**Automatic layer palletiser for produce boxes**

**Who needs it and why**
- Fruit and vegetable packhouses stack boxes by hand at the end of the line. The work is heavy, and seasonal staff are hard to find.
- They need a machine that gathers boxes into a layer and sets whole layers on a pallet.

**What it handles**
- Boxes 400 × 300 and 600 × 400 mm, up to 400 mm high, from a conveyor 480 mm above the floor.
- Layers 800 to 1,000 mm wide and up to 1,200 mm long, up to 120 kg.
- Pallets 800 × 1,200 and 1,000 × 1,200 mm, 144 mm high, brought by pallet truck with no sill to cross.
- Stacks up to 2,000 mm, pallet included.
- 90 layers an hour.

**Site**
- Floor space 5.5 × 4.0 m with the operator's desk; ceiling 4.5 m.
- Mass below 2,000 kg.
- Supply 400 V, 50 Hz, 4 kW installed; air at 6 bar, 400 Nl/min.
- Damp, dusty hall, wiped down but not hosed. The site provides the mesh guard.

**Safety**
- A stop, or loss of power or air, must not drop the load or let go of a layer.
- A broken hoist drive must not let the moving parts fall on someone clearing a box.

**Business**
- 30 machines a year.
- Cost aim: €45,000 in parts and labour.
- The maker is a steel fabricator. There is no money for moulds or dies, and no machine that can mill a long frame after welding.
- The packhouse's own fitter must be able to service it with ordinary tools.

# The design

**What has to move, and how far**

A layer weighs 120 kg. I allow about 260 kg for a head that grips it and 175 kg for the frame that lifts the head, so some 550 kg goes up and down. Ninety layers an hour gives 40 s for each.

An arm robot for this load and reach would, by my estimate, take most of the €45,000. A single mast with an arm is cheaper, but 550 kg at 1 m puts 5.4 kN m on its guides at every lift. I choose four posts with a lift frame hung at its corners, so the weight goes straight up into chains. The head runs along that frame, from a table at one end to the pallet at the other. Post centres are 1,920 by 1,840 mm. The only floor-level tie is at the table end, so a pallet truck meets no sill.

**Hoist**

Lifting 550 kg directly takes 5.4 kN, or 1.9 kW at 0.345 m/s before losses. Four counterweights of 56 kg leave about 3.2 kN. A 1.5 kW motor then does it up to 50 Hz, or 0.28 m/s: 10.2 N m × 20 × 0.81 × 21/15 = 231 N m, on sprockets of 53 mm radius, is 4.3 kN. Full speed takes 62 Hz, where the same power leaves 3.5 kN. The weights are lighter than the frame and its empty head together, so the frame always hangs and keeps its chains tight.

The weights run inside the posts, which sets the post size: 140 mm square with 5 mm walls leaves 130 mm for a 120 mm bar on acetal shoes. The 21-tooth sprocket measures 106.5 mm across its pitch circle. One side of the chain therefore drops down the post's axis and the other passes 36 mm outside its face, with no deflecting wheel.

Two cross shafts carry the sprockets. A line shaft with two bevel boxes could tie them together, but the cost aim favours two roller chains. Each shaft is bought 40 mm keyed stock, cut to length; its single keyway clocks all the sprockets. With the loaded head at the table end, a lift chain carries about 2.3 kN. With the counterweight's 0.55 kN, 120 mm outside the bearing, that is 340 N m, or 64 MPa at the keyed section. The drive chain pulls sideways closer to the bearing and brings it to about 70 MPa. The shaft turns under that load, so fatigue at the keyway's notch has to be worked out before release.

**Rails and traverse**

The rails are 60 × 120 × 4 mm stainless tube, because bare wheels run on them in a damp hall. With 925 N on each wheel, a rail sags about 0.4 mm at mid-span. The chains pull 135 mm outside the rails and would twist them, so a ribbed bridge joins the two sides.

Driving the wheels by friction is tempting. At a friction of 0.2, two driven wheels under the empty head give about 250 N, and 1 m/s² with rolling drag needs about 300 N. They would slip. Instead a 0.55 kW geared motor rides on the head and turns two pulleys along toothed belts clamped to the rails: 46 N m on 70 mm radius is 660 N.

Nothing long can be milled after welding, so accuracy comes from setting. Guide rollers sit in slots with 4 mm of travel, and shim packs set the slide pads 0.5 mm off the posts.

**Holding the layer**

A plate slid under the layer carries any box, but it needs its own length again to withdraw. I squeeze the layer from two sides instead. Two 80 mm cylinders, set to 4.5 bar, pull each plate with 2 × 4,536 mm² × 0.45 MPa = 4,080 N. At a friction of 0.6, two faces hold 4,900 N against a layer of 1,180 N. At 0.3, with wet or waxed boxes, they hold 2,450 N; cylinders of 63 mm at 5.5 bar would hold only 1,850 N there, 1.6 times the layer. Two racks on one pinion keep the plates centred.

Short boxes are gripped about 440 mm below the cylinders. That moment, 1.80 kN m, is taken over 140 mm between an inner roller and a keeper under the beam, at both ends: about 6.4 kN each, on rollers rated at 10 kN. The cheeks that carry them are 20 mm plate.

A 5 mm polypropylene blade hangs between the plates and goes down between two rows. It unscrews for patterns with no middle seam.

**Building a layer at 460 mm**

Eighteen 50 mm rollers move rows sideways. Two chain strands between them bring boxes in. Air cylinders raise the strands 25 mm, from 7 mm below the roller tops to 18 mm above, which meets the 480 mm conveyor. The plates grip from 35 mm above the rollers, 6 mm over the side guide.

**When something fails**

A stop closes the spring brakes and dumps the air. Check valves hold the grip; how long, as trapped air leaks, is to be tested. Springs shoot two alloy steel bolts into windowed strips on separate uprights. Each bolt's block forks round its strip, so the bolt is held on both sides. With half the load, 2.7 kN, on a 22 × 4 mm rung across a 36 mm window, the rung sees about 40 MPa at rest. Each upright's strip is one piece, 2,800 mm long, which needs a 3 m press brake. Where two shorter strips met, the rung would be split, and its upper half alone would see about 150 MPa at rest and yield in a catch. The strips are S355.

Each lift chain is sprung at its anchor and drops 12 mm when slack, which trips a switch.

**How it is made**

At 30 a year without dies, the frame is sawn S235 tube and bar with laser-cut plate, drilled in jigs and welded. Folded sheet makes the guards, table channels and desk. Wheels and belt rollers are turned from acetal bar. Thin walls take rivet nuts. Motors, bearings, chains, cylinders, conveyor rollers and switchgear are bought. Only hoist and traverse have inverters; the table's two motors have plain starters.

Cables cross the floor from the desk to one box on a post and another on the table. One cable chain arches up to a mast on the lift frame, and a second lies level above the head. The air hose runs through both.

**Assembly and service**

Posts stand first. The counterweights are lowered in, then the top frame is bolted on, followed by uprights, shafts and drive. The rails go in between the posts and are hung on the chains. The bench-built head is set on them, then come bridge, belts, table and desk. For chain work, a bar through two facing posts catches both their weights.

**Check against the brief**

- Layer of 120 kg: the hoist meets it up to 0.28 m/s. At full speed its margin is about a tenth on estimated masses, so the motor must be worked out again with weighed ones. The grip is to be tested. On paper it holds 4.2 times the layer at a friction of 0.6, and 2.1 times at 0.3, with wet or waxed boxes. A friction grip should hold twice its load. Before release, the boxes must be tested under that squeeze.
- Layer width 800 to 1,000 mm: met; the plates travel from 1,272 to 772 mm apart, which leaves 28 mm for undersized boxes in the narrowest layer. Length 1,200 mm: met, the plates are as long; on the table such a layer overhangs the rollers' ends by about 70 mm.
- Boxes 400 mm high: met, with 15 mm under the blade's straps.
- Box sizes: met; the side guide sets for widths of 300 to 600 mm.
- Conveyor height: met, 478 mm with the strands raised.
- Pallets: met; the foot plates leave 1,600 mm between them.
- Stack of 2,000 mm: met; at the upper limit switch the stack photocell looks across at 2,259 mm.
- 90 layers an hour: to be tested. For the top layer, 3.2 m of hoisting, 3.4 m of traverse and the grip take 15.5 s at full speed. Three rows, each 2 m in at 0.37 m/s and then across at 0.3 m/s, take about 22 s to place. One after the other, that leaves 2.5 of the 40 s for starts, stops and lifter strokes, so rows must come in while the head is away.
- Floor and ceiling: met, about 4.45 × 3.3 m and under 4.0 m high.
- Mass: met, 1,640 kg estimated.
- Supply: met; the motors total 2.8 kW. Full clamp strokes use at most 67 Nl a layer, or 100 Nl/min.
- Stop and failure: holding is provided for, with the grip's leakage still to be tested, but the catch after a broken hoist drive is missed. With the machine stopped and the bolts out, a falling frame meets a rung within 100 mm. If the drive breaks on the move, the frame falls further while the tooth count notices and the bolts travel. The lock blocks are bolted hard to the bridge and need shock absorbers, which the model doesn't have. The 100 mm drop alone frees 3.2 kN × 0.1 m = 320 J; the frame and its load are 550 of the 775 kg in motion, so each block takes about 115 J. Before release, the drop on the move, the absorbers' stroke and force, and the way the blocks slide on the bridge legs have to be worked out, and then both catches tested.
- Damp, dusty hall: to be tested. The steelwork is painted or zinc plated and the rails are stainless, but the chains are bare and need oil.
- Service by the packhouse's fitter: to be tested; chains, motors and cylinders come off with spanners and hex keys.
- Cost: not costed; parts and hours must be priced against the €45,000. One hoist motor, chain-tied stock shafts, plain starters and die-free parts serve it.

Some weak spots stay open. Hoist height is counted in sprocket teeth, 16 mm each, so a photocell finds the stack, and the slack switches stop a descent that it misses. Rows are placed by timed running with no stop, so slipping boxes will land unevenly; the table needs a row stop or a photocell that sees each row arrive. The blade buckles if it comes down on a box top, so the head needs a sensor that finds the seam first.

design.py (build123d, millimetres) builds the pieces and their assembly, and ends with product, the parts list, where each made piece names the folder of its shop programs. Its other words: bodies: what moves as one, the first standing still; joins: how the copies of a body hold; joints: a tree, each at 0 in the pose drawn; stops: copies that meet at the end of a range; couples: gears, screws, belts and cables; followers: pushed along until they touch; springs: their two ends; cables: drawn only; order: each copy with the way it comes from, and how far; show: about six seconds of the product at work; stands: false if it is held, hung or bolted down; mounted: what a wall, door or bench holds; yearly: how many are made in a year; spec: the ratings, loads, sizes and flows of such a product; drives: what moves each axis; tools: tool points with their payload. Part 1 of 6:

FILE: design.py
"""Automatic layer palletiser: four-post gantry, chain hoist, belt traverse, air clamp, roller table and operator's desk."""
import math

from build123d import *


# x runs from the pallet end to the table end, y across, z up. A *_Y is a distance from the middle plane.
X, Y, Z = Vector(1, 0, 0), Vector(0, 1, 0), Vector(0, 0, 1)
LOW = (Align.CENTER, Align.CENTER, Align.MIN)
CLEAR = {3: 3.4, 4: 4.5, 5: 5.5, 6: 6.6, 8: 9, 10: 11, 12: 13.5, 16: 17.5}  # clearance holes, ISO 273
PITCH = {3: 0.5, 4: 0.7, 5: 0.8, 6: 1, 8: 1.25, 10: 1.5, 12: 1.75, 16: 2}
PLAY = 0.5
PLATE = 8
PILOT = 3.3  # for 4.2 tapping screws
RIVET_NUT, NUT_HEAD, NUT_BULGE = {5: 7, 6: 9, 8: 11, 10: 13}, 1.5, 2  # holes for countersunk rivet nuts, wherever a wall is thinner than its screw
SHIM = 2  # a pack of four leaves of 0.5, drawn as one
ROLLER_SET = 4  # length of the slot in which a track roller is set against its track

# Fixed frame
SPAN, POST_Y, HEIGHT = 1920, 920, 3600
POST, POST_WALL = 140, 5
POST_IN, POST_OUT = POST_Y - POST / 2, POST_Y + POST / 2
FOOT, FOOT_T, FOOT_R, ANCHOR_PITCH, ANCHOR_HOLE = 240, 12, 15, 196, 18  # M16 floor anchors
PROP_HOLE, PROP_Z = 50, 525  # one bar through two facing posts props both their counterweights; the largest drill
BEAM_H, END_BEAM_W, SIDE_BEAM_W = 150, 100, 80
BEAM_Z = HEIGHT - BEAM_H
BEAM_Y = POST_IN - SIDE_BEAM_W / 2
END_BEAM_X = (END_BEAM_W / 2 - POST / 2, SPAN + POST / 2 + END_BEAM_W / 2)
SIDE_BEAM_X = (END_BEAM_W - POST / 2, SPAN + POST / 2)
SEAT_W, SEAT_T, SEAT_R, SEAT_OUT, SEAT_DOWN, CORNER_T = 120, 12, 20, 150, 130, 15
SEAT_Z = BEAM_Z - CORNER_T
SEAT_BOLTS = [(x, y, 0) for x in (-38, 38) for y in (72, 124)]
UPRIGHT, UPRIGHT_X, UPRIGHT_Y, UPRIGHT_TOP = 80, 1120, 975, 3572
UPRIGHT_IN = UPRIGHT_Y - UPRIGHT / 2
STUB, STUB_Z = 60, 3530
HEAD_PLATE, HEAD_PLATE_Z = (180, 190), 3495
HEAD_PLATE_BOLTS = [(x, 0, z) for x in (-65, 65) for z in (-12, 72)]
KNEE, KNEE_Z, KNEE_RUN = (60, 10), 3365, UPRIGHT_IN - POST_IN - PLATE
TIE, TIE_Y, TIE_Z, FLOOR_TIE_Z, TIE_PLATE, TIE_BOLTS = 40, 960, 270, 48, (50, 120), 42
LADDER_T, LADDER_L, LADDER_Z, LADDER_BASE, LADDER_OUT = 4, 2800, 505, 72, 67  # in one length, so that no rung is split
RUNG_PITCH, WINDOW, WINDOW_OUT = 100, (36, 78), 37
LADDER_X = UPRIGHT_X - UPRIGHT / 2
LADDER_SCREWS = [(UPRIGHT / 2, 0, z) for z in (-1300, -780, -260, 260, 780, 1300)]
STOP_ARM, STOP_ARM_L, STOP_X, STOP_Y, STOP_Z = 50, 120, 1115, 841, 335  # the hoist's lower stops
TOP_STOP_L, TOP_STOP_Y = 105, 810  # its upper stops hang under the side beams
STOP_BUFFER, RAIL_BUFFER, BUFFER_PLATE = (50, 45, 10), (45, 60, 8), (60, 50, 10)  # buffers: diameter, height, stud
EDGE_GUARD, EDGE_GUARD_Z = (60, 150), 1695
HOOK, HOOK_X, HOOK_Z = (30, 6, 95), -25, 1560  # width, thickness, reach
PENDANT, PENDANT_OUT, PENDANT_Z = (75, 60, 165), 48, 1370
CABLE_TIE, CABLE_TIE_X, PENDANT_LEAD = (8, 1.5), (185, 930, 1310, 1470), 12

# Hoist. Chain ISO 606 10B-1, pillow blocks UCP208, keys DIN 6885
CHAIN_10B, CHAIN_08B, CHAIN_06B = (15.875, 14.7, 19.6, 9), (12.7, 11.8, 17, 7.2), (9.525, 8.2, 13.5, 5.2)  # pitch, height, width, tooth
LIFT_TEETH, SYNC_TEETH, PINION_TEETH = 21, 22, 15
LIFT_R = CHAIN_10B[0] / 2 / math.sin(math.pi / LIFT_TEETH)
PINION_R = CHAIN_10B[0] / 2 / math.sin(math.pi / PINION_TEETH)
SHAFT_D, SHAFT_L, SHAFT_KEY, SHAFT_KEY_Y = 40, 1910, (12, 8, 5, 112), 890  # key: width, height, depth in the shaft, length
PAD, PILLOW_H, PILLOW_HOLES, PILLOW_Y, PILLOW_FOOT, PILLOW_HOLE = (200, 60, 40), 49.2, 137, 800, 18, 17
SHAFT_X, SHAFT_Z = (53, SPAN + 53), HEIGHT + PAD[2] + PILLOW_H
SYNC_Y, DRIVE_Y = 880, 842
SPROCKET_HUB, HUB_SCREW = (70, 26), 17
HOIST_X, HOIST_Y, HOIST_BOX, MOTOR_PLATE = 1561, 755, (63, 72, 144, 90), (180, 150, 10)  # box: centres, base, length, width
HOIST_Z = HEIGHT + MOTOR_PLATE[2] + HOIST_BOX[1]
HOIST_MOTOR, HOIST_COWL, HOIST_FOOT = (170, 250), (190, 200), (156, 144, 14)  # IEC 90
HOIST_SLOT, JACK_LUG, JACK_AT, JACK_L = (20, 6), (12, 25, 30), (98, -60, 16), 60  # the foot's slots (length, offset) and jack screw take up 32 of drive chain
HOIST_BOLTS = [(x, y, 0) for x in (-50, 50) for y in (-60, 60)]
SYNC_IDLER, DRIVE_IDLER = (310, 3755), (1745, 3668)  # for coupling chains of 264 links and a drive chain of 70
IDLER_W, IDLER_SPACER, IDLER_SPACER_D = 18, 31, 28
TENSION_BRACKET, TENSION_T, TENSION_SLOT, DRIVE_BRACKET = (90, 60, 255), 5, 120, (70, 125)
GUARD_T, GUARD_X, GUARD_LEG, GUARD_Z, GUARD_DEEP, GUARD_LIP = 3, (-38, 118), 38, (3520, 3730, 3805), 128, 38
GUARD_SCREWS = [(0, 0, z) for z in (3545, 3578)]
WEIGHT, WEIGHT_L, WEIGHT_TOP, SHOE_T, SHOE_PLAY = 120, 500, 1380, 10, 2  # counterweights in the posts; they land on a prop 100 below the hoist's top stop
SHOE_SCREWS, SHOE_WASHER = [(-38, 0, 0), (38, 0, 0)], (8.4, 24, 2)
ANCHOR_L, ANCHOR_HEAD, ANCHOR_FORK = (55, 120), (20, 24, 35), 13.5  # shanks at the weight and at the lift frame; the fork takes a 10B-1 inner link, 13.28 wide
COUNT_X, COUNT_T, COUNT_W = 1862, 4, 40  # bracket of the switch that counts the drive sprocket's teeth

# Lift frame
RAIL, RAIL_WALL, RAIL_L, RAIL_X, RAIL_Z = (60, 120), 4, 3150, 1100, 2280
RAIL_TOP = RAIL_Z + RAIL[1]
PORT_D, PORT_X, PORT_Z, GROMMET = 20, (-235, 525, 1290, 2435), 2365, (28, 14, 4)  # the switches' leads run inside the rails; grommet: rim, bore, height
TROLLEY, TROLLEY_T, TROLLEY_Z, SLIDE_PAD = (420, 300, 100, 140), 10, 2335, (90, 200, 8)  # length, height, tip, crown
BOSS, BOSS_BOLTS, TROLLEY_BOSS = (60, 15, 90), 25, 178
TROLLEY_OUT = POST_IN - PLAY - SLIDE_PAD[2]
TROLLEY_Y = TROLLEY_OUT - TROLLEY_T - SHIM
RAIL_OUT = TROLLEY_Y - BOSS[1]
RAIL_Y = RAIL_OUT - RAIL[0] / 2
PAD_SCREWS, PAD_WEAR = [(0, 0, -70), (0, 0, 70)], 1
GUIDE_ROLLER, STUD_L = (70, 40, 20, 12), {12: 24, 16: 42}  # diameter, width, stand-off, stud
GUIDE_X = POST / 2 + GUIDE_ROLLER[0] / 2 + 0.2
LUG, LUG_Z = (50, 120, 25), 2410  # deep enough for its weld to bear the chain's pull, which swings with every layer
SLEEVE, SLACK_FLAG, SLACK_DROP = (22, 16.5, 32), (34, 4), 12  # a slack chain lets its anchor drop away from a switch
SLACK_SPRING, SLACK_EYE, SLACK_GAP = (3.2, 30, 5, 58), 24, 2.5  # wire, outside, active coils, free length: 290 N, against 450 N of least chain pull
CHAIN_X = SHAFT_X[0] + LIFT_R
BRIDGE_X, BRIDGE, BRIDGE_TOP = LADDER_X + LADDER_T / 2, (60, 80), 2870
LEG, LEG_BOLT_X, LEG_FLAG = (60, 12), -45, (115, 170)
LEG_RIB, LEG_RIB_X = (10, 50, 520), -23  # keeps the chains, which pull 135 outside the rails, from twisting them
LOCK_BLOCK, LOCK_Z, LOCK_GAP, LOCK_D, LOCK_STROKE = (100, 80, 60), 2835, 8, 20, 25
LOCK_HOOK, LOCK_THROAT = 78, 56  # the block forks round the ladder, so the lift frame cannot pitch off its bolts
LOCK_BOLTS_X, LOCK_PLAY, LOCK_THREAD = (-68, 58), 0.1, 24
LOCK_Y = UPRIGHT_IN - WINDOW_OUT
LOCK_NOSE, LOCK_BODY, LOCK_ROD = 22, 95, 28  # ISO 6432, 25 bore
DOG, DOG_T, DOG_Y, SWITCH_Z, SWITCH_TRIP = (200, 80, 40, 16), 6, 900, 2755, (4, 60)  # dog: foot, crown, lap, rise; trip: stroke, lead on the buffer
LIMIT_SWITCH, LIMIT_SEAT, LIMIT_SCREWS = (42, 38, 90), 13, [(x, 0, z) for x in (-15, 15) for z in (-30, 30)]  # EN 50041
BARREL_L = 75
CAP_T, CAP_H = 8, 180
BELT_T, BELT_W, BELT_PITCH, BELT_TOOTH = 4.5, 25, 10, (5.3, 3.5, 2.5)  # T10, which may bend backward round 60; tooth: root, tip, height
ANCHOR_IN, ANCHOR_FOOT, ANCHOR_SLOT, TOWER = 85, (150, 56), 58, (80, 50, 8)
BELT_CLAMP, BELT_CLAMP_SCREWS = (120, 50, 10), [(x, y, 0) for x in (-20, 20) for y in (-18.5, 18.5)]
BELT_SQUEEZE, BELT_TAIL = 0.2, 10
BELT_Z = RAIL_TOP + PLATE + TOWER[0] + BELT_CLAMP[2] - BELT_TOOTH[2] + BELT_T / 2
ANCHOR_X = RAIL_L / 2 - ANCHOR_IN
TOWER_Z = RAIL_TOP + PLATE + TOWER[0] / 2
MAST_X, MAST, MAST_T, MAST_Y, MAST_TOP, MAST_ARM = 1445, (36, 68), 3, 962, 2890, 30
TRACK_END_Z = 2770  # the cable chain ends down inside the mast: a leg of 247 lets the lift frame rise 495
CHAIN_ARM, CHAIN_ARM_Z, TRACK_Y = 25, 2750, 600
LIFT_BOX, LIFT_BOX_AT = (160, 70, 145), (1342, 2555)
DUCT, DUCT_X, DUCT_Z, DUCT_STAY, DUCT_STAYS = (30, 60), 1750, (655, 1530), 30, (760, 1450)
POST_BOX, POST_BOX_AT, BOX_PLATE_T, BOX_PLATE_Y = (180, 80, 165), (1675, 535), 5, 975
SENSOR_PLATE, SENSOR_T, SENSOR_Y, SENSOR_Z, SENSOR_GAP = (40, 50), 5, 795, 2255, 4
TRACK, TRACK_LINK, TRACK_TOP, TRACK_ARCH = (60, 28), 45, 3170, 135  # cable chain: section, pitch, crown, degrees of the arch that are drawn as links
TRACK_R = (DUCT_X - MAST_X) / 2
TRACK_SCREWS = [(-DUCT[0] / 2, y, -20) for y in (-14, 14)]

# Head
HEAD_X, SIDE_Y, SIDE_HALF = 370, 738, 700
SIDE_OUT = SIDE_Y + PLATE
SKIRT, SKIRT_Z, STRIP_Z, HUMP = 540, 2200, (2405, 2505), [(190, 2585), (135, 2585), (75, 2700)]
SIDE_WINDOW, SIDE_WINDOW_X = (260, 85), (-320, 0, 320)
WHEEL_D, WHEEL_FLANGE, FLANGE_PLAY, WHEEL_X, KEEPER_X = 76, (96, 5), 1.5, 437, 400
WHEEL_Z, KEEPER_Z = RAIL_TOP + WHEEL_D / 2, RAIL_Z - GUIDE_ROLLER[0] / 2 - 0.3
WHEEL_W = RAIL[0] + 2 * FLANGE_PLAY + 2 * WHEEL_FLANGE[1]
BEARING, BEARING_RING, BEARING_SUNK, SEAT_GRIP, END_FLOAT, WHEEL_BORE = (20, 42, 12), 27, 4, 0.1, 0.2, 36  # 6004-2RS
ROLL_D, ROLL_W, ROLL_X = 90, 44, 120
ROLL_Z = BELT_Z + BELT_T / 2 + ROLL_D / 2
AXLE_THREAD, AXLE_COLLAR, AXLE_RELIEF, AXLE_TAPPED = 24, 26, (9.4, 4), 16
PULLEY_TEETH, PULLEY_W, PULLEY_Z = 44, 32, 2611
PULLEY_R = PULLEY_TEETH * BELT_PITCH / 2 / math.pi
AXLE_D, AXLE_L, AXLE_KEY, AXLE_KEY_Y = 25, 1610, (8, 7, 4, 45), 776
COUPLING, COUPLING_Y, COUPLING_KEY = (45, 100), 80, 26  # the shaft is in two lengths
FLANGE_205, FLANGE_204 = (25, 99, 68, 16, 13), (20, 90, 60, 12, 11)  # UCFL: bore, hole pitch, width, hole, flange
CROSS, CROSS_X, CROSS_Z = (60, 80), 655, 2460
CROSS_TOP, CROSS_OUT = CROSS_Z + CROSS[1] / 2, CROSS_X + CROSS[0] / 2
SPINE = (60, 80)
SPINE_PLATE, SPINE_BOLTS = (260, 150, 168), [(0, y, z) for y in (-110, 110) for z in (-22, 0, 22)]
STOP_LUG, STOP_LUG_X = (15, 64, 50), 510
FLAG_X, FLAG_NOTCH, FLAG_Z, FLAG_STATION = (470, 560, 710), (505, 545), (2212, 2232, 2242, 2268), 500  # the vane's tip slows the head to a creep, the land behind the notch stops it
BOX_50, BOX_40, BOX_FLANGE, BOX_PCD = (50, 60, 120, 86), (40, 50, 100, 72), (100, 75), 75  # flange: diameter, stand-off
SMALL_MOTOR, COLLAR = (135, 250), (46, 14, 19)  # IEC 71; collar of a hollow shaft: diameter, width, reach
TORQUE_PLATE = (120, 160)
CYLINDER, CYLINDER_BOLTS, STROKE, CYLINDER_Z = (80, 95, 128, 46, 25), 72, 250, 2437  # ISO 15552: bore, cap, length, rod out, rod
CYLINDER_X, HANGER, HANGER_X = (-250, 350), (200, 10, 120), 300
ROD_END = HANGER[1] / 2 + CYLINDER[2] + CYLINDER[3] + 2 * STROKE
JAW_BEAM, JAW_WALL, JAW_BEAM_Z = (40, 80), 4, 2445  # the cylinders lie 8 below its middle, so that their fittings clear the spine
JAW_Y = ROD_END + JAW_WALL - JAW_BEAM[0]
JAW, JAW_Z, JAW_T, FACING_T = (1200, 380), 1960, 3, 4
RIB, RIB_X, RIB_Z, FLAT_RIB, FLAT_RIB_X = 30, 555, (1980, 2180), (12, 44), 220
ARM_T, PRONG, PRONG_Z, CRADLE_R = 20, 18, (2320, 2395, 2480), 6  # arms and stays widen and cradle the beam; heights: outer knee, inner knee, tip
CHEEK_X, CHEEK_T, JAW_ROLLER, JAW_ROLLER_Y, JAW_KEEPER_Y = 594, 20, (80, 60, 5, 16), (552, 672), 692  # 6.4 kN on a roller, and 78 MPa at the cheek's weld
JAW_ROLLERS = [(y, CROSS_TOP + JAW_ROLLER[0] / 2) for y in JAW_ROLLER_Y]
JAW_KEEPER = (JAW_KEEPER_Y, CROSS_TOP - CROSS[1] - JAW_ROLLER[0] / 2 - 0.3)  # under the beam, it takes the grip's moment
FACING_SCREWS = [(x, 0, z) for x in (-586, 586) for z in (15, 365)]
RACK, RACK_Z, RACK_PAST, GEAR_R = (18, 20), 2460, 35, 20  # two racks of module 2 on one pinion keep the jaws centred; rack: pitch line to back, width
RACK_LUG, RACK_SCREWS, RACK_ROLLER = (10, 60, 60), (15, 45), 26
PINION_BLOCK, SHOULDER = (130, 40, 25), (12, 25, 10, 16)  # shoulder screw: diameter, length, thread, its length
SHOULDER_X = GEAR_R + RACK[0] + RACK_ROLLER / 2
BLADE, BLADE_T, BLADE_Z = (1280, 280), 5, 1970
BLADE_TAB, STRAP, STRAP_X, STRAP_Z = (380, 2415), (100, 8), 135, JAW_Z + JAW[1]  # the blade hangs from above the tallest box
BLADE_SCREWS, BLADE_CLAMP = [(x, 0, STRAP_Z + z) for x in (-35, 35) for z in (18, 58)], (100, 70, 3)
TRAY, TRAY_X, TRAY_Z, TRAY_T, TRAY_STAY, TRAY_STAY_X = (70, 28), (-645, -70), 2615, 2, (45, 5), (-545, -190)
TRAY_SCREWS = [(0, 0, z) for z in (2455, 2485)]
EYE_PLATE, STALK_D, STALK_L, HOLDER, STACK_EYE_X = (260, 85), 20, 340, 40, -40
STACK_EYE_UP = 40  # its stalk is set to clear the floor at the hoist's lower stop
VALVE, VALVE_X, HEAD_BOX, HEAD_BOX_X = (160, 56, 55), -430, (120, 56, 50), -210

# Table
ROLLER_D, ROLLER_Z, ROLLER_PITCH, ROLLER_GAP, ROLLERS, ROLLER_TEETH = 50, 435, 62, 84, 18, 14
ROLLER_Y = [549 - ROLLER_PITCH * i - (ROLLER_GAP - ROLLER_PITCH) * ((i > 1) + (i > 4)) for i in range(ROLLERS)]
STRAND_Y = (ROLLER_Y[1] - ROLLER_GAP / 2, ROLLER_Y[4] - ROLLER_GAP / 2)
STRAND_MID = sum(STRAND_Y) / 2
TABLE_X, TABLE_Y, CHANNEL_T, CHANNEL_FLANGE, CHANNEL_Z = (1250, 2480), 578, 5, 42, (270, 466, 452)
SPINDLE_L = TABLE_X[1] - TABLE_X[0] - 2 * CHANNEL_T
ROW_X = (12, 28)  # the rollers' two rows of teeth, from the web
CHAIN_SET, CHAIN_KEEPER = 6, (15, 8)  # take-up of the short chain (36 links), and the bar that keeps the long one on its teeth
RETURN_Z, RETURN_SET = 361.5, 20  # two idlers in slots lead the long chain (260 links) back, clear of the rollers' teeth
FENCE, FENCE_T, FENCE_Z, FENCE_SCREWS = (90, 52), 3, (445, 470), [(0, y, 455) for y in (-518, -146, 175, 518)]
FENCE_GAP = (30, 30)  # lets the blade down
TUBE, TUBE_Z, TUBE_Y, INFEED_Y, INFEED_END = (40, 60), 240, 560, 100, 3450
RAM_X, RAM, RAM_STROKE = (1700, 2900), (40, 150, 99), 25
LEGS = [(1500, -TUBE_Y), (1500, TUBE_Y), (2440, -TUBE_Y), (2440, TUBE_Y), (3400, TUBE_Y), (3400, INFEED_Y)]
TABLE_LEG, LEG_Z, LEVELLER = 40, 70, (90, 120)
SIDE_GUIDE, SIDE_GUIDE_X, SIDE_GUIDE_Y, SIDE_GUIDE_Z = (30, 25), (1345, 3310), (500, 620), 464  # set between these for boxes 300 to 600 wide; its top is 11 above the raised strands
GUIDE_STAY, GUIDE_STAY_X, GUIDE_ARM, GUIDE_BOLT = (60, 6), (1600, 2350, 3200), (40, 94, 10), 80
ROLLER_DRIVE_Y, ROLLER_DRIVE_Z, DRIVE_TEETH = ROLLER_Y[8], 337.5, 17
DRIVE_PLATE, DRIVE_PLATE_T, PILLAR, PILLARS = (150, 104), 6, (16, 50), [(0, y, z) for y in (-62, 62) for z in (-30, 30)]
ROW_TEETH, ROW_Z, ROW_X_ENDS = 25, 396, (1420, 3400)
ROW_R = CHAIN_08B[0] / 2 / math.sin(math.pi / ROW_TEETH)
STRAND, STRAND_Z, STRAND_CLEAR, CHAIN_GUIDE = (20, 50), 381, 65, (26, 14, 18, 4.5)  # guide: width, height, groove, its depth
STRAND_L, STRAND_X = ROW_X_ENDS[1] - ROW_X_ENDS[0] - 2 * STRAND_CLEAR, sum(ROW_X_ENDS) / 2
GUIDE_SCREWS = [(x, 0, 0) for x in (-870, -290, 290, 870)]
FORK, FORK_T, END_PLATE, END_PLATE_T, LIFT_BAR = (150, 40), 4, [(-145, -15), (-62, -15), (-62, -52), (62, -52), (62, 52), (-62, 52), (-62, 32), (-145, 32)], 8, (60, 12)
BEARING_PLATE_T, ROW_AXLE, ROW_TAKE_UP = 12, (11.95, 19.8), 14
ROW_SHAFT_D, ROW_SHAFT_L, ROW_KEY = 20, 268, (6, 6, 3.5, 25)
STALK_ARM, STALK_Z = (30, 100), 220
STALK_OUT = TUBE[0] / 2 + STALK_ARM[1] + HOLDER / 2  # the stalks stand clear of boxes 600 wide
STALKS = [(3420, TUBE_Y + STALK_OUT, STALK_Z, 180), (2640, INFEED_Y - STALK_OUT, STALK_Z, 0), (INFEED_END - HOLDER / 2, INFEED_Y - STALK_OUT, 435, -90)]  # the holder's x, y, z and turn
OUTRIGGER, OUTRIGGER_T = [(-65, 275), (60, 275), (80, 215), (200, 215), (200, 268), (120, 268), (100, 320), (15, 320), (-15, 480), (-65, 480)], 10
TABLE_BOX = (160, 70, 100)
TABLE_BOX_AT, AIR_SET_AT, DUMP_AT = (-330, 345), (-520, 345), (-160, 345)

DESK_AT, DESK, DESK_T, PLINTH_H, DESK_TOP, DESK_SLOPE = (3630, -1340), (520, 355), 1.5, 100, 1012, 18
NOSE, NOSE_Z, DESK_FLAT = 100, (775, 830), 10
NOSE_TOP = DESK_TOP - (DESK[1] + NOSE - DESK_FLAT) * math.tan(math.radians(DESK_SLOPE))
PLINTH, PLINTH_T, PLINTH_FLANGE, PLINTH_Y = (500, 320), 3, (35, 65), -168
PLINTH_ANCHORS = [(x, 48, 0) for x in (-150, 150)]  # M10 floor anchors, clear of the upper flange
PLINTH_SCREWS = [(x, PLINTH_Y + y, PLINTH_H) for x in (-200, 200) for y in (-140, 140)]
DOOR, DOOR_Z, DOORWAY = (496, 18, 640), 435, (440, 590)
RIM, DOOR_SEAL, LID_SEAL = (464, 610, 12), (16, 8), (10, 3)  # the foam strips are drawn free, and are squeezed by a third
DOOR_LOCKS, ISOLATOR_AT, HINGE_Z, HINGE_D = [(-200, 235), (-200, -235)], (-130, 50), (190, 680), 12
HINGE_AT = (DOOR[0] / 2 + HINGE_D / 2 + 1, -DESK[1] - HINGE_D / 2 - 1)
LID_LIP, LID_GAP, LID_SCREW_X, LID_SCREW_DOWN = 26, 2.1, (-165, 165), 15
PANEL_HOLE, TERMINAL, TERMINAL_AT = 22.5, (170, 120), (-10, -295)  # IEC 60947 buttons
SELECTORS, KEY_SWITCH, BUTTONS, STOP_BUTTON = [(-90, -110), (-20, -110), (130, -75)], (50, -140), [(160, -130), (140, -250)], (215, -255)
BACK_PLATE, BACK_PLATE_T, BACK_PLATE_Z, STANDOFF = (460, 760), 3, 520, 15
BACK_PLATE_SCREWS = [(x, 0, z) for x in (-205, 205) for z in (-340, 190)]
EARTH_AT, SHELL_STUD, DOOR_STUD, LID_STUD = (195, 0, 300), (-250, 640), (150, -200), (-190, -200)  # earth points
DIN_L, DIN_Z = 380, (830, 680, 230)  # DIN rail 35 x 7.5, EN 60715
BOARD, BOARD_AT, BOARD_HOLES, BOARD_SPACER = (100, 80, 1.6), (-165, 470), [(x, y, 0) for x in (-45, 45) for y in (-35, 35)], 10
BOARD_SUPPLY, BOARD_WAYS, BOARD_EDGE, BOARD_POLE = -32, range(-20, 32, 17), 34, 5  # its screw terminals: inputs above, valves below
INVERTER, INVERTER_AT = (100, 140, 170), [(-40, 470), (90, 470)]
RESISTOR, RESISTOR_AT = (60, 30, 200), (190, 490)  # takes the hoist's energy on the way down
VENT, VENT_AT, VENT_HOLE = 125, {-1: (-180, 822), 1: (-180, 300)}, 92
PLUG, PLUG_AT = (62, 45, 140), [(-150, 385), (-255, 365)]
GLAND_AT, GLAND_HOLE = [(-165, 205), (-165, 135), (-270, 205), (-270, 135), (-215, 556)], 20.5
BEACON_AT, BEACON_D = (-185, 880), 66

HOIST_RANGE = [STOP_Z + STOP_ARM / 2 + STOP_BUFFER[1] + BUFFER_PLATE[2] - RAIL_Z, BEAM_Z - TOP_STOP_L - STOP_BUFFER[1] - BUFFER_PLATE[2] - BRIDGE_TOP]
BUFFER_TIP = ANCHOR_X - TOWER[0] / 2 - RAIL_BUFFER[1]
TRAVERSE_RANGE = [RAIL_X - BUFFER_TIP - HEAD_X + STOP_LUG_X, RAIL_X + BUFFER_TIP - HEAD_X - STOP_LUG_X]
OVERRUN, GRIP_LOW, PALLET_H = 30, 35, 144  # at the table the plates come down 10 behind the fence, and grip from 35 above the rollers
PALLET_STATION, TABLE_STATION = TRAVERSE_RANGE[0] + OVERRUN, TRAVERSE_RANGE[1] - OVERRUN
TABLE_LEVEL, PALLET_LEVEL = ROLLER_Z + ROLLER_D / 2 + GRIP_LOW - JAW_Z, PALLET_H + GRIP_LOW - JAW_Z
STATION_X = [HEAD_X + TABLE_STATION + FLAG_STATION, HEAD_X + PALLET_STATION - FLAG_STATION]


# ---------------------------------------------------------------- features and sketches that many pieces share

def facing(at, way, across=None):
    """A place at a point, with its z along way."""
    return Plane(origin=at, z_dir=way, x_dir=across).location


def holes(points, way, d, depth):
    """Holes from each point, against way."""
    with Locations(*[facing(p, way) for p in points]):
        Cylinder(d / 2, depth, align=(Align.CENTER, Align.CENTER, Align.MAX), mode=Mode.SUBTRACT)


def blind_threads(points, way, d, depth, pitch=None):
    """Tapped blind holes, with the core drill's run-out under the thread."""
    pitch = pitch or PITCH[d]
    holes(points, way, d, depth)
    holes(points, way, round(d - pitch, 1), depth + 3 * pitch)


def countersinks(points, way, d, sunk=0):
    """For ISO 10642 screws."""
    with Locations(*[facing(p, way) for p in points]):
        CounterSinkHole(CLEAR[d] / 2, 1.12 * d + sunk, counter_sink_angle=90)


def nut_seats(points, way, d, wall):
    """For countersunk rivet nuts."""
    with Locations(*[facing(p, way) for p in points]):
        CounterSinkHole(RIVET_NUT[d] / 2, RIVET_NUT[d] / 2 + NUT_HEAD, wall, 90)


def slots(points, way, along, d, length, depth):
    """Setting slots from each point, against way."""
    for p in points:
        with BuildSketch(Plane(origin=p, x_dir=along, z_dir=way)) as slot:
            SlotCenterToCenter(length, d)
        extrude(slot.sketch, -depth, mode=Mode.SUBTRACT)


def block(x, y, z, mode=Mode.ADD):
    """A block between the limits x, y and z."""
    with Locations((sum(x) / 2, sum(y) / 2, sum(z) / 2)):
        Box(abs(x[1] - x[0]), abs(y[1] - y[0]), abs(z[1] - z[0]), mode=mode)


def boss(at, way, d, length, mode=Mode.ADD):
    """A round boss from a point along way."""
    with Locations(facing(at, way)):
        Cylinder(d / 2, length, align=LOW, mode=mode)


def shifted(points, x=0, y=0, z=0):
    return [Vector(p) + Vector(x, y, z) for p in points]


def either(size):
    return (-size / 2, size / 2)


def hollow(w, h, wall, plane=Plane.XY):
    """Cold-formed hollow section, EN 10219."""
    with BuildSketch(plane) as section:
        RectangleRounded(w, h, 2 * wall)
        RectangleRounded(w - 2 * wall, h - 2 * wall, wall, mode=Mode.SUBTRACT)
    return section.sketch


def oblong(w, h, r=0, plane=Plane.XY, at=(0, 0)):
    with BuildSketch(plane) as blank:
        with Locations(at):
            RectangleRounded(w, h, r) if r else Rectangle(w, h)
    return blank.sketch


def outline(points, r=0, plane=Plane.XY):
    """A polygon, anticlockwise, with rounded corners."""
    with BuildSketch(plane) as blank:
        Polygon(*points, align=None)
        if r:
            fillet(blank.vertices(), r)
    return blank.sketch


def mirrored(points):
    """The right half of an outline, bottom to top, with its left half."""
    return [*points, *[(-x, y) for x, y in reversed(points)]]


def folded(points, t, plane=Plane.XY, inner=None):
    """Section of a folded sheet: points follow one face, the metal lies to their left, the inner radius is t unless given."""
    inner = inner or t
    face = [Vector(p) for p in points]
    runs = [(b - a).normalized() for a, b in zip(face, face[1:])]
    lefts = [Z.cross(run) for run in (runs[0], *runs, runs[-1])]
    back = [p + (a + b) * (t / (1 + a.dot(b))) for p, a, b in zip(face, lefts, lefts[1:])]
    with BuildSketch(plane) as section:
        Polygon(*face, *reversed(back), align=None)
        for p, q, a, b in zip(face[1:], back[1:], runs, runs[1:]):
            for corner, r in zip((p, q), (inner + t, inner) if a.cross(b).Z > 0 else (inner, inner + t)):
                fillet(section.vertices().sort_by_distance(corner)[0], r)
    return section.sketch


def turned(points):
    """Half section (radius, z) of a piece that is round about z."""
    return outline(points, plane=Plane.XZ)


def keyway(d, key, y, longer=0):
    """A keyway in the top of a shaft that lies along y; it may run on toward -y."""
    with BuildSketch(Plane.XY.offset(d / 2 - key[2])) as slot:
        with Locations((0, y - longer / 2)):
            SlotOverall(key[3] + longer, key[0], rotation=90)
    extrude(slot.sketch, key[1], mode=Mode.SUBTRACT)


def keyed_bore(d, key, y):
    """A hub's bore along y, with its keyway on top."""
    boss((0, y[0], 0), Y, d, y[1] - y[0], Mode.SUBTRACT)
    block(either(key[0]), y, (0, d / 2 - key[2] + key[1] + 0.2), Mode.SUBTRACT)


def pitch_radius(chain, teeth):
    return chain[0] / 2 / math.sin(math.pi / teeth)


def toothed(chain, teeth, plane=Plane.XZ):
    """Rim of an ISO 606 sprocket."""
    pitch, r = chain[0], pitch_radius(chain, teeth)
    gap = [(-0.32, 0.1), (-0.1, 0.3), (0.3, 0.46)]
    points = []
    for k in range(teeth):
        for rise, side in [*[(a, -b) for a, b in reversed(gap)], *gap]:
            points.append(Vector(r + rise * pitch, side * pitch).rotate(Axis.Z, 360 * k / teeth))
    return outline(points, plane=plane)


def chain_line(wheels, step):
    """Points at even steps round wheels (x, z, r), anticlockwise, each with its left; a wheel of negative r lies outside the loop."""
    runs = []
    for (ax, az, ar), (bx, bz, br) in zip(wheels, [*wheels[1:], wheels[0]]):
        runs.append(math.atan2(bz - az, bx - ax) - math.asin((br - ar) / math.hypot(bx - ax, bz - az)))
    fine = []
    for (x, z, r), come, go in zip(wheels, [runs[-1], *runs], runs):
        wrap = (go - come) % math.tau if r > 0 else -((come - go) % math.tau)
        fine += [Vector(x + r * math.sin(a), z - r * math.cos(a)) for a in (come + wrap * k / 24 for k in range(25))]
    legs = list(zip(fine, [*fine[1:], fine[0]]))
    total = sum((b - a).length for a, b in legs)
    count = 6 * round(total / step / 6)
    points, run = [], 0
    for a, b in legs:
        length = (b - a).length
        while len(points) < count and len(points) * total / count < run + length:
            way = (b - a).normalized()
            points.append((a + way * (len(points) * total / count - run), Z.cross(way)))
        run += length
    return points


def roller_chain(chain, wheels, also=()):
    """An endless chain in the xz plane, with the waisted outline of its links and room for the teeth where it lies on a wheel."""
    pitch, height, width, tooth = chain
    line = chain_line(wheels, pitch / 3)
    outer, inner = [Wire.make_polygon([p + left * (side * height * (0.5, 0.33, 0.5)[k % 3]) for k, (p, left) in enumerate(line)]) for side in (-1, 1)]
    with BuildPart() as part:
        extrude(Plane.XZ.offset(-width / 2) * Face(outer, [inner]), width, dir=-Y, clean=False)
        with BuildSketch(Plane.XZ.offset(-tooth / 2 - 0.1)):
            for x, z, r in dict.fromkeys([*wheels, *also]):
                with Locations((x, z)):
                    Circle(abs(r) + 0.6 * pitch)
        extrude(amount=tooth + 0.2, clean=False, mode=Mode.SUBTRACT)
    return part.part


# ---------------------------------------------------------------- standard fasteners

HEXAGON = {6: (10, 4, 5.2), 8: (13, 5.3, 6.8), 10: (16, 6.4, 8.4), 12: (18, 7.5, 10.8), 16: (24, 10, 14.8)}  # flats, head, nut
BUTTON = {4: (7.6, 2.2), 5: (9.5, 2.75), 6: (10.5, 3.3), 8: (14, 4.4)}
WASHER, CLINCH = {6: (6.4, 12, 1.6), 8: (8.4, 16, 1.6), 10: (10.5, 20, 2), 12: (13, 24, 2.5), 16: (17, 30, 3)}, {5: (6.4, 8.7, 2), 6: (8.7, 11, 4)}  # clinch nuts: shank, body, height
SOCKET = {3: (5.5, 2.5), 4: (7, 3), 5: (8.5, 4), 6: (10, 5), 8: (13, 6), 10: (16, 8)}  # head, key


def hexagon(flats, plane=Plane.XY):
    with BuildSketch(plane) as section:
        RegularPolygon(flats / 2, 6, major_radius=False)
    return section.sketch


def make_nut(d, flats, height):
    with BuildPart() as part:
        extrude(hexagon(flats), height)
        boss((0, 0, 0), Z, d, height, Mode.SUBTRACT)
    return part.part


def make_ring(bore, outside, height):
    with BuildPart() as part:
        boss((0, 0, 0), Z, outside, height)
        boss((0, 0, 0), Z, bore, height, Mode.SUBTRACT)
    return part.part


def make_fastener(name):
    standard, size = name.split()
    d, length = [*map(float, size.lstrip("M").split("x")), 0][:2]
    if standard in ("ISO4032", "ISO4035"):
        return make_nut(d, HEXAGON[d][0], HEXAGON[d][2] if standard == "ISO4032" else d / 2)
    if standard == "ISO7089":
        return make_ring(*WASHER[d])
    with BuildPart() as part:
        if length:
            boss((0, 0, 0), Z if standard == "STUD" else -Z, d, length)
        if standard == "ISO7040":
            flats, _, high = HEXAGON[d]
            extrude(hexagon(flats), high)
            revolve(turned([(0, high), (0.47 * flats, high), (0.4 * flats, high + 0.3 * d), (0, high + 0.3 * d)]), Axis.Z)
            boss((0, 0, 0), Z, d, 2 * high, Mode.SUBTRACT)
        elif standard == "CLINCH":
            shank, body, high = CLINCH[d]
            revolve(turned([(d / 2, -0.9), (shank / 2, -0.9), (shank / 2, 0), (body / 2, 0), (body / 2, high), (d / 2, high)]), Axis.Z)
        elif standard == "ISO4017":
            extrude(hexagon(HEXAGON[d][0]), HEXAGON[d][1])
        elif standard == "ISO4762":
            boss((0, 0, 0), Z, SOCKET[d][0], d)
            extrude(hexagon(SOCKET[d][1], Plane.XY.offset(d)), -0.55 * d, mode=Mode.SUBTRACT)
        elif standard in ("ISO7380", "TAPPING"):
            head, high = BUTTON.get(d, (8, 3.4))
            revolve(turned([(0, 0), (head / 2, 0), (head / 2, 0.2 * high), (0.38 * head, 0.7 * high), (0.21 * head, high), (0, high)]), Axis.Z)
            extrude(hexagon(0.58 * d, Plane.XY.offset(high)), -0.6 * high, mode=Mode.SUBTRACT)
        elif standard == "ISO10642":
            revolve(turned([(0, -0.62 * d), (d / 2, -0.62 * d), (1.12 * d, 0), (0, 0)]), Axis.Z)
            extrude(hexagon(0.6 * d), -0.4 * d, mode=Mode.SUBTRACT)
        elif standard == "ISO4026":
            extrude(hexagon(d / 2), -0.39 * length, mode=Mode.SUBTRACT)
    return part.part


def make_rivet_nut(d, wall):
    """As set: its head flush with z = 0, its bulge behind the wall."""
    r, neck, start = RIVET_NUT[d] / 2, d / 2 + 0.3, -wall - NUT_BULGE
    with BuildPart() as part:
        revolve(turned([(d / 2, start - d), (r, start - d), (r, start), (r + NUT_HEAD, start), (r + NUT_HEAD, -wall), (r, -wall), (r, -NUT_HEAD), (r + NUT_HEAD, 0),
                        (neck, 0), (neck, start), (d / 2, start)]), Axis.Z)
    return part.part


def make_key(key):
    with BuildPart() as part:
        with BuildSketch():
            SlotOverall(key[3], key[0], rotation=90)
        extrude(amount=key[1])
    return part.part


def make_buffer(size):
    """Rubber buffer with a stud."""
    d, high, stud = size
    with BuildPart() as part:
        boss((0, 0, 0), Z, d, high)
        fillet(part.edges().sort_by(Axis.Z)[-1], d / 8)
        boss((0, 0, 0), -Z, stud, 1.5 * stud)
    return part.part


def make_shoulder_screw():
    """ISO 7379; its shoulder seats on z = 0."""
    d, length, screw, screw_l = SHOULDER
    with BuildPart() as part:
        boss((0, 0, 0), -Z, screw, screw_l)
        boss((0, 0, 0), Z, d - 0.03, length)
        boss((0, 0, length), Z, 1.5 * d, 0.75 * d)
        extrude(hexagon(d / 2, Plane.XY.offset(length + 0.75 * d)), -5, mode=Mode.SUBTRACT)
    return part.part


# ---------------------------------------------------------------- fixed frame

def make_foot_plate():
    with BuildPart() as part:
        with BuildSketch():
            RectangleRounded(FOOT, FOOT, FOOT_R)
            with GridLocations(ANCHOR_PITCH, ANCHOR_PITCH, 2, 2):
                Circle(ANCHOR_HOLE / 2, mode=Mode.SUBTRACT)
            Circle(ANCHOR_HOLE / 2, mode=Mode.SUBTRACT)  # drain
        extrude(amount=FOOT_T)
    return part.part


FLOOR_TIE_NUTS = [(x, POST / 2, FLOOR_TIE_Z) for x in either(2 * TIE_BOLTS)]


def tie_nuts(x, middle):
    """On the face at x of a post or upright that stands middle from the machine's middle plane."""
    return [(x, middle - TIE_Y, TIE_Z + z) for z in either(2 * TIE_BOLTS)]


def post(hand):
    """+y looks into the machine; hand is the side on which the low tie leaves."""
    with BuildPart() as part:
        extrude(hollow(POST, POST, POST_WALL, Plane.XY.offset(FOOT_T)), HEIGHT - FOOT_T)
        holes([(0, POST / 2, PROP_Z)], Y, PROP_HOLE, POST_WALL)
        nut_seats(FLOOR_TIE_NUTS, Y, 8, POST_WALL)
        nut_seats(tie_nuts(hand * POST / 2, POST_Y), X * hand, 8, POST_WALL)
        holes(shifted(GUARD_SCREWS, y=-POST / 2), -Y, 5, POST_WALL)
    return part.part


def make_right_post():
    return post(1)


def make_left_post():
    return post(-1)


def make_frame_seat():
    with BuildPart() as part:
        extrude(folded([(SEAT_OUT, 0), (0, 0), (0, -SEAT_DOWN)], SEAT_T, Plane.YZ, SEAT_R), SEAT_W / 2, both=True)
        holes(SEAT_BOLTS, Z, CLEAR[12], SEAT_T)
    return part.part


def make_corner_plate():
    with BuildPart() as part:
        extrude(oblong(SEAT_W, SEAT_OUT - SEAT_T, at=(0, (SEAT_OUT + SEAT_T) / 2)), CORNER_T)
        holes(SEAT_BOLTS, -Z, 12, CORNER_T)
    return part.part


def make_end_beam():
    with BuildPart() as part:
        extrude(hollow(END_BEAM_W, BEAM_H, 4, Plane.XZ), POST_IN - 4, both=True)
        holes([(0, 0, -BEAM_H / 2)], -Z, 9, 4)  # vent
    return part.part


def make_beam_cap():
    with BuildPart() as part:
        extrude(oblong(END_BEAM_W - 4, BEAM_H - 4, 6, Plane.XZ), 3)
    return part.part


BEAM_NUTS = shifted(HEAD_PLATE_BOLTS, UPRIGHT_X - SIDE_BEAM_X[0], -SIDE_BEAM_W / 2, HEAD_PLATE_Z - BEAM_Z - BEAM_H / 2)
LADDER_NUTS = shifted(LADDER_SCREWS, -UPRIGHT / 2, UPRIGHT / 2, LADDER_Z + LADDER_L / 2)


def make_side_beam():
    """Turned over, it serves on the far side."""
    with BuildPart() as part:
        extrude(hollow(SIDE_BEAM_W, BEAM_H, 5, Plane.YZ), SIDE_BEAM_X[1] - SIDE_BEAM_X[0])
        nut_seats(BEAM_NUTS, -Y, 10, 5)
    return part.part


def make_upright():
    with BuildPart() as part:
        extrude(hollow(UPRIGHT, UPRIGHT, 4, Plane.XY.offset(FOOT_T)), UPRIGHT_TOP - FOOT_T)
        for side in (-1, 1):
            nut_seats(tie_nuts(side * UPRIGHT / 2, UPRIGHT_Y), X * side, 8, 4)
        nut_seats(LADDER_NUTS, Y, 8, 4)
    return part.part


def make_upright_cap():
    with BuildPart() as part:
        extrude(oblong(UPRIGHT - 4, UPRIGHT - 4, 6), 3)
    return part.part


def make_upright_stub():
    with BuildPart() as part:
        extrude(hollow(STUB, STUB, 4, Plane.XZ), UPRIGHT_IN - POST_IN - PLATE)
        holes([(0, -STUB / 2, -STUB / 2)], -Z, 6.6, 4)  # vent
    return part.part


def make_head_plate():
    with BuildPart() as part:
        extrude(oblong(*HEAD_PLATE, 8, Plane.XZ), PLATE)
        holes(HEAD_PLATE_BOLTS, Y, CLEAR[10], PLATE)
    return part.part


def make_knee():
    """Flat bar along y with two mitres of 45 degrees."""
    w, t = KNEE
    half = KNEE_RUN / math.sqrt(2)
    with BuildPart() as part:
        extrude(outline([(-half - t / 2, -t / 2), (half - t / 2, -t / 2), (half + t / 2, t / 2), (t / 2 - half, t / 2)], plane=Plane.YZ), w / 2, both=True)
    return part.part


def tie(length):
    with BuildPart() as part:
        extrude(hollow(TIE, TIE, 2, Plane.YZ), length - 2 * PLATE)
    return part.part


def make_long_tie():
    return tie(UPRIGHT_X - UPRIGHT / 2 - POST / 2)


def make_short_tie():
    return tie(SPAN - POST / 2 - UPRIGHT_X - UPRIGHT / 2)


def make_floor_tie():
    return tie(2 * POST_IN)


def make_tie_plate():
    with BuildPart() as part:
        extrude(oblong(*TIE_PLATE, 5), PLATE)
        holes([(0, y, 0) for y in (-TIE_BOLTS, 0, TIE_BOLTS)], -Z, CLEAR[8], PLATE)
    return part.part


def make_ladder():
    """Fall-arrest strip: one leg lies on the upright, the other has the windows for the lock bolt."""
    with BuildPart() as part:
        extrude(folded([(0, LADDER_OUT), (0, 0), (LADDER_BASE, 0)], LADDER_T), LADDER_L / 2, both=True)
        with BuildSketch(Plane.YZ):
            with Locations((WINDOW_OUT, 0)), GridLocations(0, RUNG_PITCH, 1, LADDER_L // RUNG_PITCH):
                RectangleRounded(*WINDOW, 4)
        extrude(amount=LADDER_T, mode=Mode.SUBTRACT)
        holes(LADDER_SCREWS, -Y, CLEAR[8], LADDER_T)
    return part.part


def make_stop_arm():
    with BuildPart() as part:
        extrude(oblong(STOP_ARM, STOP_ARM, plane=Plane.XZ), -STOP_ARM_L)
        blind_threads([(0, UPRIGHT_IN - STOP_Y, STOP_ARM / 2)], Z, STOP_BUFFER[2], 20)
    return part.part


def make_top_stop():
    with BuildPart() as part:
        extrude(oblong(STOP_ARM, STOP_ARM), TOP_STOP_L)
        blind_threads([(0, 0, 0)], -Z, STOP_BUFFER[2], 20)
    return part.part


def make_cable_tie():
    """Round the low tie and the pendant's lead, which lies on it."""
    wide, t = CABLE_TIE
    with BuildPart() as part:
        for grow, mode in ((t, Mode.ADD), (0, Mode.SUBTRACT)):
            half, lead = TIE / 2 + grow, PENDANT_LEAD / 2 + grow
            extrude(outline(mirrored([(half, -half), (half, half + 1), (lead, half + PENDANT_LEAD + 1)]), 4 + grow, Plane.YZ), wide / 2, both=True, mode=mode)
        block(either(wide + 2), (-TIE / 2 - t - 5, -TIE / 2 - t), either(8))
    return part.part


def make_edge_guard():
    leg, high = EDGE_GUARD
    with BuildPart() as part:
        extrude(folded([(leg, 0), (0, 0), (0, leg)], 2), high)
    return part.part


def make_cable_hook():
    wide, t, reach = HOOK
    with BuildPart() as part:
        extrude(folded([(0, -55), (0, 0), (-reach, 0), (-reach, 28)], t, Plane.YZ), wide / 2, both=True)
    return part.part


def make_trip_dog():
    """Ramps of 15 degrees for the height switches; it lies on the upright's side."""
    (foot, crown, lap, rise), high = DOG, UPRIGHT_IN - DOG_Y
    with BuildPart() as part:
        extrude(outline([(-lap, -foot / 2), (high - rise, -foot / 2), (high, -crown / 2), (high, crown / 2), (high - rise, foot / 2), (-lap, foot / 2)], 5, Plane.YZ), DOG_T)
    return part.part


def make_cable_duct():
    with BuildPart() as part:
        extrude(hollow(*DUCT, 2), DUCT_Z[1] - DUCT_Z[0])
        holes(shifted(TRACK_SCREWS, z=DUCT_Z[1] - DUCT_Z[0]), -X, PILOT, 2)
    return part.part


def make_duct_bush():
    """Keeps the leads off the duct's lower edge; its rubber is 0.8 over the bore."""
    wide, deep = (size - 4 for size in DUCT)
    with BuildPart() as part:
        extrude(oblong(*DUCT, 4), -3)
        extrude(oblong(wide + 0.8, deep + 0.8, 2.4), 12)
        extrude(oblong(wide - 4, deep - 4, 3), 12, both=True, mode=Mode.SUBTRACT)
    return part.part


def make_duct_stay():
    with BuildPart() as part:
        extrude(oblong(DUCT_STAY, DUCT_STAY, plane=Plane.YZ), SPAN - POST / 2 - DUCT_X - DUCT[0] / 2)
    return part.part


def box_screws(size):
    """The four fixing lugs of an enclosure, above and below it."""
    return [(x, 0, z) for x in either(size[0] - 30) for z in either(size[2] + 16)]


def bonding_point(size):
    """Beside an enclosure, where its earth lead is screwed to the steel."""
    return Vector(-size[0] / 2 - 13, 0, 0)


def box_plate(size, reach):
    """Carries an enclosure; it is welded by its right end."""
    with BuildPart() as part:
        wide = reach - bonding_point(size).X + 10
        extrude(oblong(wide, size[2] + 36, 4, Plane.XZ, (reach - wide / 2, 0)), BOX_PLATE_T)
        holes([*box_screws(size), bonding_point(size)], Y, 5, BOX_PLATE_T)
    return part.part


def make_post_box_plate():
    return box_plate(POST_BOX, SPAN - POST / 2 - POST_BOX_AT[0])


def make_enclosure(size):
    """Junction box with its lid, lugs and glands; its back lies on y = 0."""
    w, deep, high = size
    with BuildPart() as part:
        extrude(oblong(w, high, 8, Plane.XZ), deep - 16)
        extrude(oblong(w - 3, high - 3, 7, Plane.XZ.offset(deep - 16)), 1.5)
        extrude(oblong(w, high, 8, Plane.XZ.offset(deep - 14.5)), 14.5)
        extrude(oblong(w - 8, high - 8, 5, Plane.XZ.offset(4)), deep - 8, mode=Mode.SUBTRACT)
        for x, _, z in box_screws(size):
            block((x - 8, x + 8), (-4, 0), (math.copysign(high / 2, z), z + math.copysign(7, z)))
        holes(box_screws(size), Y, CLEAR[5], 4)
        for x in (-40, 0, 40):
            for way in (Z, -Z):
                boss(Vector(x, -deep / 2, 0) + way * (high / 2), way, 30, 18)
    return part.part


def make_pendant():
    """Push-button station with a stop button, a start button and a selector on its right face."""
    w, deep, high = PENDANT
    with BuildPart() as part:
        extrude(oblong(w, high, 8, Plane.XZ), deep)
        extrude(oblong(w - 6, high - 6, 5, Plane.XZ.offset(3)), deep - 6, mode=Mode.SUBTRACT)
        bail = (-deep / 2 - 5, -deep / 2 + 5)
        block(either(50), bail, (high / 2, HOOK_Z - PENDANT_Z + 4))
        block(either(42), bail, (high / 2, HOOK_Z - PENDANT_Z), Mode.SUBTRACT)
        boss((0, -deep / 2, high / 2), Z, 26, 24)
        holes([(w / 2, -deep / 2, z) for z in (-52, 0, 52)], X, 22, 3)
    return part.part


def make_pendant_button():
    with BuildPart() as part:
        revolve(turned([(0, -3), (11, -3), (11, 0), (15, 0), (15, 10), (12, 10), (12, 16), (0, 16)]), Axis.Z)
    return part.part


def make_cable_chain():
    """It stands on the duct by its end bracket and arches toward the mast; the run that follows the lift frame is among the cables."""
    (wide, deep), rise = TRACK, TRACK_TOP - TRACK_R - DUCT_Z[1]
    with BuildSketch(Plane.XY.offset(rise)) as cheeks:
        with GridLocations(0, wide - 8, 1, 2):
            Rectangle(deep, 8)
    with BuildPart() as part:
        extrude(cheeks.sketch, -rise)
        revolve(cheeks.sketch, Axis((-TRACK_R, 0, rise), -Y), TRACK_ARCH)
        links = [Pos(0, 0, rise - TRACK_LINK * (k + 0.5)) for k in range(int(rise // TRACK_LINK))]
        links += [Pos(-TRACK_R, 0, rise) * Rot(0, -angle, 0) * Pos(TRACK_R, 0, 0) for angle in range(9, TRACK_ARCH, 17)]
        with Locations(*[link * Pos(x, 0, 0) for link in links for x in either(deep - 6)]):
            Box(4, wide - 4, 0.5 * TRACK_LINK)
        block((-DUCT[0] / 2 - 4, -DUCT[0] / 2), either(wide - 10), (-32, 12))
        block((-DUCT[0] / 2, 4 - deep / 2), either(wide - 10), (2, 12))
        holes(TRACK_SCREWS, X, CLEAR[4], 4)
    return part.part


def make_cable_chain_end():
    """The moving end's bracket, which lies on the mast's web."""
    (wide, deep), web = TRACK, MAST_T - MAST[0] / 2
    with BuildPart() as part:
        block((web, web + 4), either(wide - 6), (-32, 0))
        for side in (-1, 1):
            block((web + 1, deep / 2), (side * (wide / 2 - 8), side * (wide / 2 - 1)), (-8, 20))
        holes(TRACK_SCREWS, -X, CLEAR[4], 4)
    return part.part


# ---------------------------------------------------------------- hoist

def make_bearing_pad():
    with BuildPart() as part:
        extrude(oblong(*PAD[:2]), PAD[2])
        holes([(x, 0, PAD[2]) for x in either(PILLOW_HOLES)], Z, 12, PAD[2])
    return part.part

def insert_ring(d, y, collar):
    """Inner ring of an insert bearing along y, with the ball track that keeps it in the housing, and its set screw's hole."""
    with BuildPart() as part:
        boss((0, y[0], 0), Y, d + 14, y[1] - y[0])
        boss((0, -6, 0), Y, d + 24, 12)
        boss((0, y[0], 0), Y, d, y[1] - y[0], Mode.SUBTRACT)
        holes([(0, collar, d / 2 + 7)], Z, 6, 9)
    return part.part


def insert_seat(d):
    boss((0, -50, 0), Y, d + 14.2, 100, Mode.SUBTRACT)
    boss((0, -6.05, 0), Y, d + 24.1, 12.1, Mode.SUBTRACT)


def make_pillow_block():
    with BuildPart() as part:
        extrude(oblong(184, 54, 10, Plane.XY.offset(-PILLOW_H)), PILLOW_FOOT)
        extrude(outline([(-54, -PILLOW_H + 5), (54, -PILLOW_H + 5), (46, 0), (-46, 0)], plane=Plane.XZ), 14, both=True)
        boss((0, -18, 0), Y, 98, 36)
        boss((0, 0, 45), Z, 9, 16)  # grease nipple
        holes([(x, 0, -PILLOW_H) for x in either(PILLOW_HOLES)], -Z, PILLOW_HOLE, PILLOW_FOOT)
        insert_seat(SHAFT_D)
    return part.part


def make_pillow_block_ring():
    return insert_ring(SHAFT_D, (-19, 30), 24)


def make_hoist_shaft():
    """Stock keyed shafting in one length: its one keyway clocks all the sprockets."""
    wide, _, deep, _ = SHAFT_KEY
    with BuildPart() as part:
        boss((0, -SHAFT_L / 2, 0), Y, SHAFT_D, SHAFT_L)
        chamfer(part.edges().filter_by(GeomType.CIRCLE), 1)
        block(either(wide), either(SHAFT_L), (SHAFT_D / 2 - deep, SHAFT_D), Mode.SUBTRACT)
    return part.part


def sprocket(chain, teeth, bore, key, hub):
    """Finished-bore sprocket: teeth about y = 0, hub toward -y, set screw over the key."""
    with BuildPart() as part:
        extrude(toothed(chain, teeth), chain[3] / 2, both=True)
        boss((0, 0, 0), -Y, *hub)
        keyed_bore(bore, key, (-hub[1], chain[3] / 2))
        holes([(0, -HUB_SCREW, hub[0] / 2)], Z, 6, (hub[0] - bore) / 2)
    return part.part


def make_hoist_sprocket(teeth=LIFT_TEETH):
    return sprocket(CHAIN_10B, teeth, SHAFT_D, SHAFT_KEY, SPROCKET_HUB)


def make_hoist_pinion():
    return sprocket(CHAIN_10B, PINION_TEETH, AXLE_D, AXLE_KEY, (52, SPROCKET_HUB[1]))


def idler_rim(chain, teeth, race):
    with BuildPart() as part:
        extrude(toothed(chain, teeth, Plane.XY), chain[3] / 2, both=True)
        revolve(turned([(0, -6), (race / 2 + 7, -6), (race / 2 + 7, 6), (0, 6)]), Axis.Z)
        boss((0, 0, -6), Z, race + 0.2, 12, Mode.SUBTRACT)
        boss((0, 0, -3.05), Z, race + 6.1, 6.1, Mode.SUBTRACT)
    return part.part


def idler_ring(bore, race, width):
    with BuildPart() as part:
        boss((0, 0, -width / 2), Z, race, width)
        boss((0, 0, -3), Z, race + 6, 6)
        boss((0, 0, -width / 2), Z, bore, width, Mode.SUBTRACT)
    return part.part


def make_idler_spacer():
    with BuildPart() as part:
        boss((0, 0, 0), Z, IDLER_SPACER_D, IDLER_SPACER)
        chamfer(part.edges().filter_by(GeomType.CIRCLE), 0.5)
        holes([(0, 0, 0)], -Z, 16.5, IDLER_SPACER)
    return part.part


def make_tension_bracket():
    face, flange, high = TENSION_BRACKET
    with BuildPart() as part:
        extrude(folded([(-face / 2, flange), (-face / 2, 0), (face / 2, 0)], TENSION_T), high / 2, both=True)
        with BuildSketch(Plane.XZ):
            SlotCenterToCenter(TENSION_SLOT, CLEAR[16], rotation=90)
        extrude(amount=-TENSION_T, mode=Mode.SUBTRACT)
    return part.part


def make_drive_idler_bracket():
    with BuildPart() as part:
        with BuildSketch(Plane.XZ):
            Rectangle(*DRIVE_BRACKET)
            SlotCenterToCenter(40, CLEAR[16], rotation=90, mode=Mode.SUBTRACT)
        extrude(amount=-TENSION_T)
    return part.part


def make_count_bracket():
    """Its face is x = 0 and the switch's axis y = 0; the foot stands between the strands' plane and the beam's inner edge."""
    high, start = SHAFT_Z - HEIGHT, 17
    with BuildPart() as part:
        extrude(folded([(-45, 0), (0, 0), (0, high + 16)], COUNT_T, Plane.XZ.offset(-start)), -COUNT_W)
        block((-COUNT_T, 0), (-16, start), (high - 16, high + 16))
        holes([(0, 0, high)], X, 12, COUNT_T)  # M12 x 1
    return part.part


def make_motor_plate():
    with BuildPart() as part:
        extrude(oblong(*MOTOR_PLATE[:2], 8), MOTOR_PLATE[2])
        holes(HOIST_BOLTS, -Z, 8, MOTOR_PLATE[2])
    return part.part
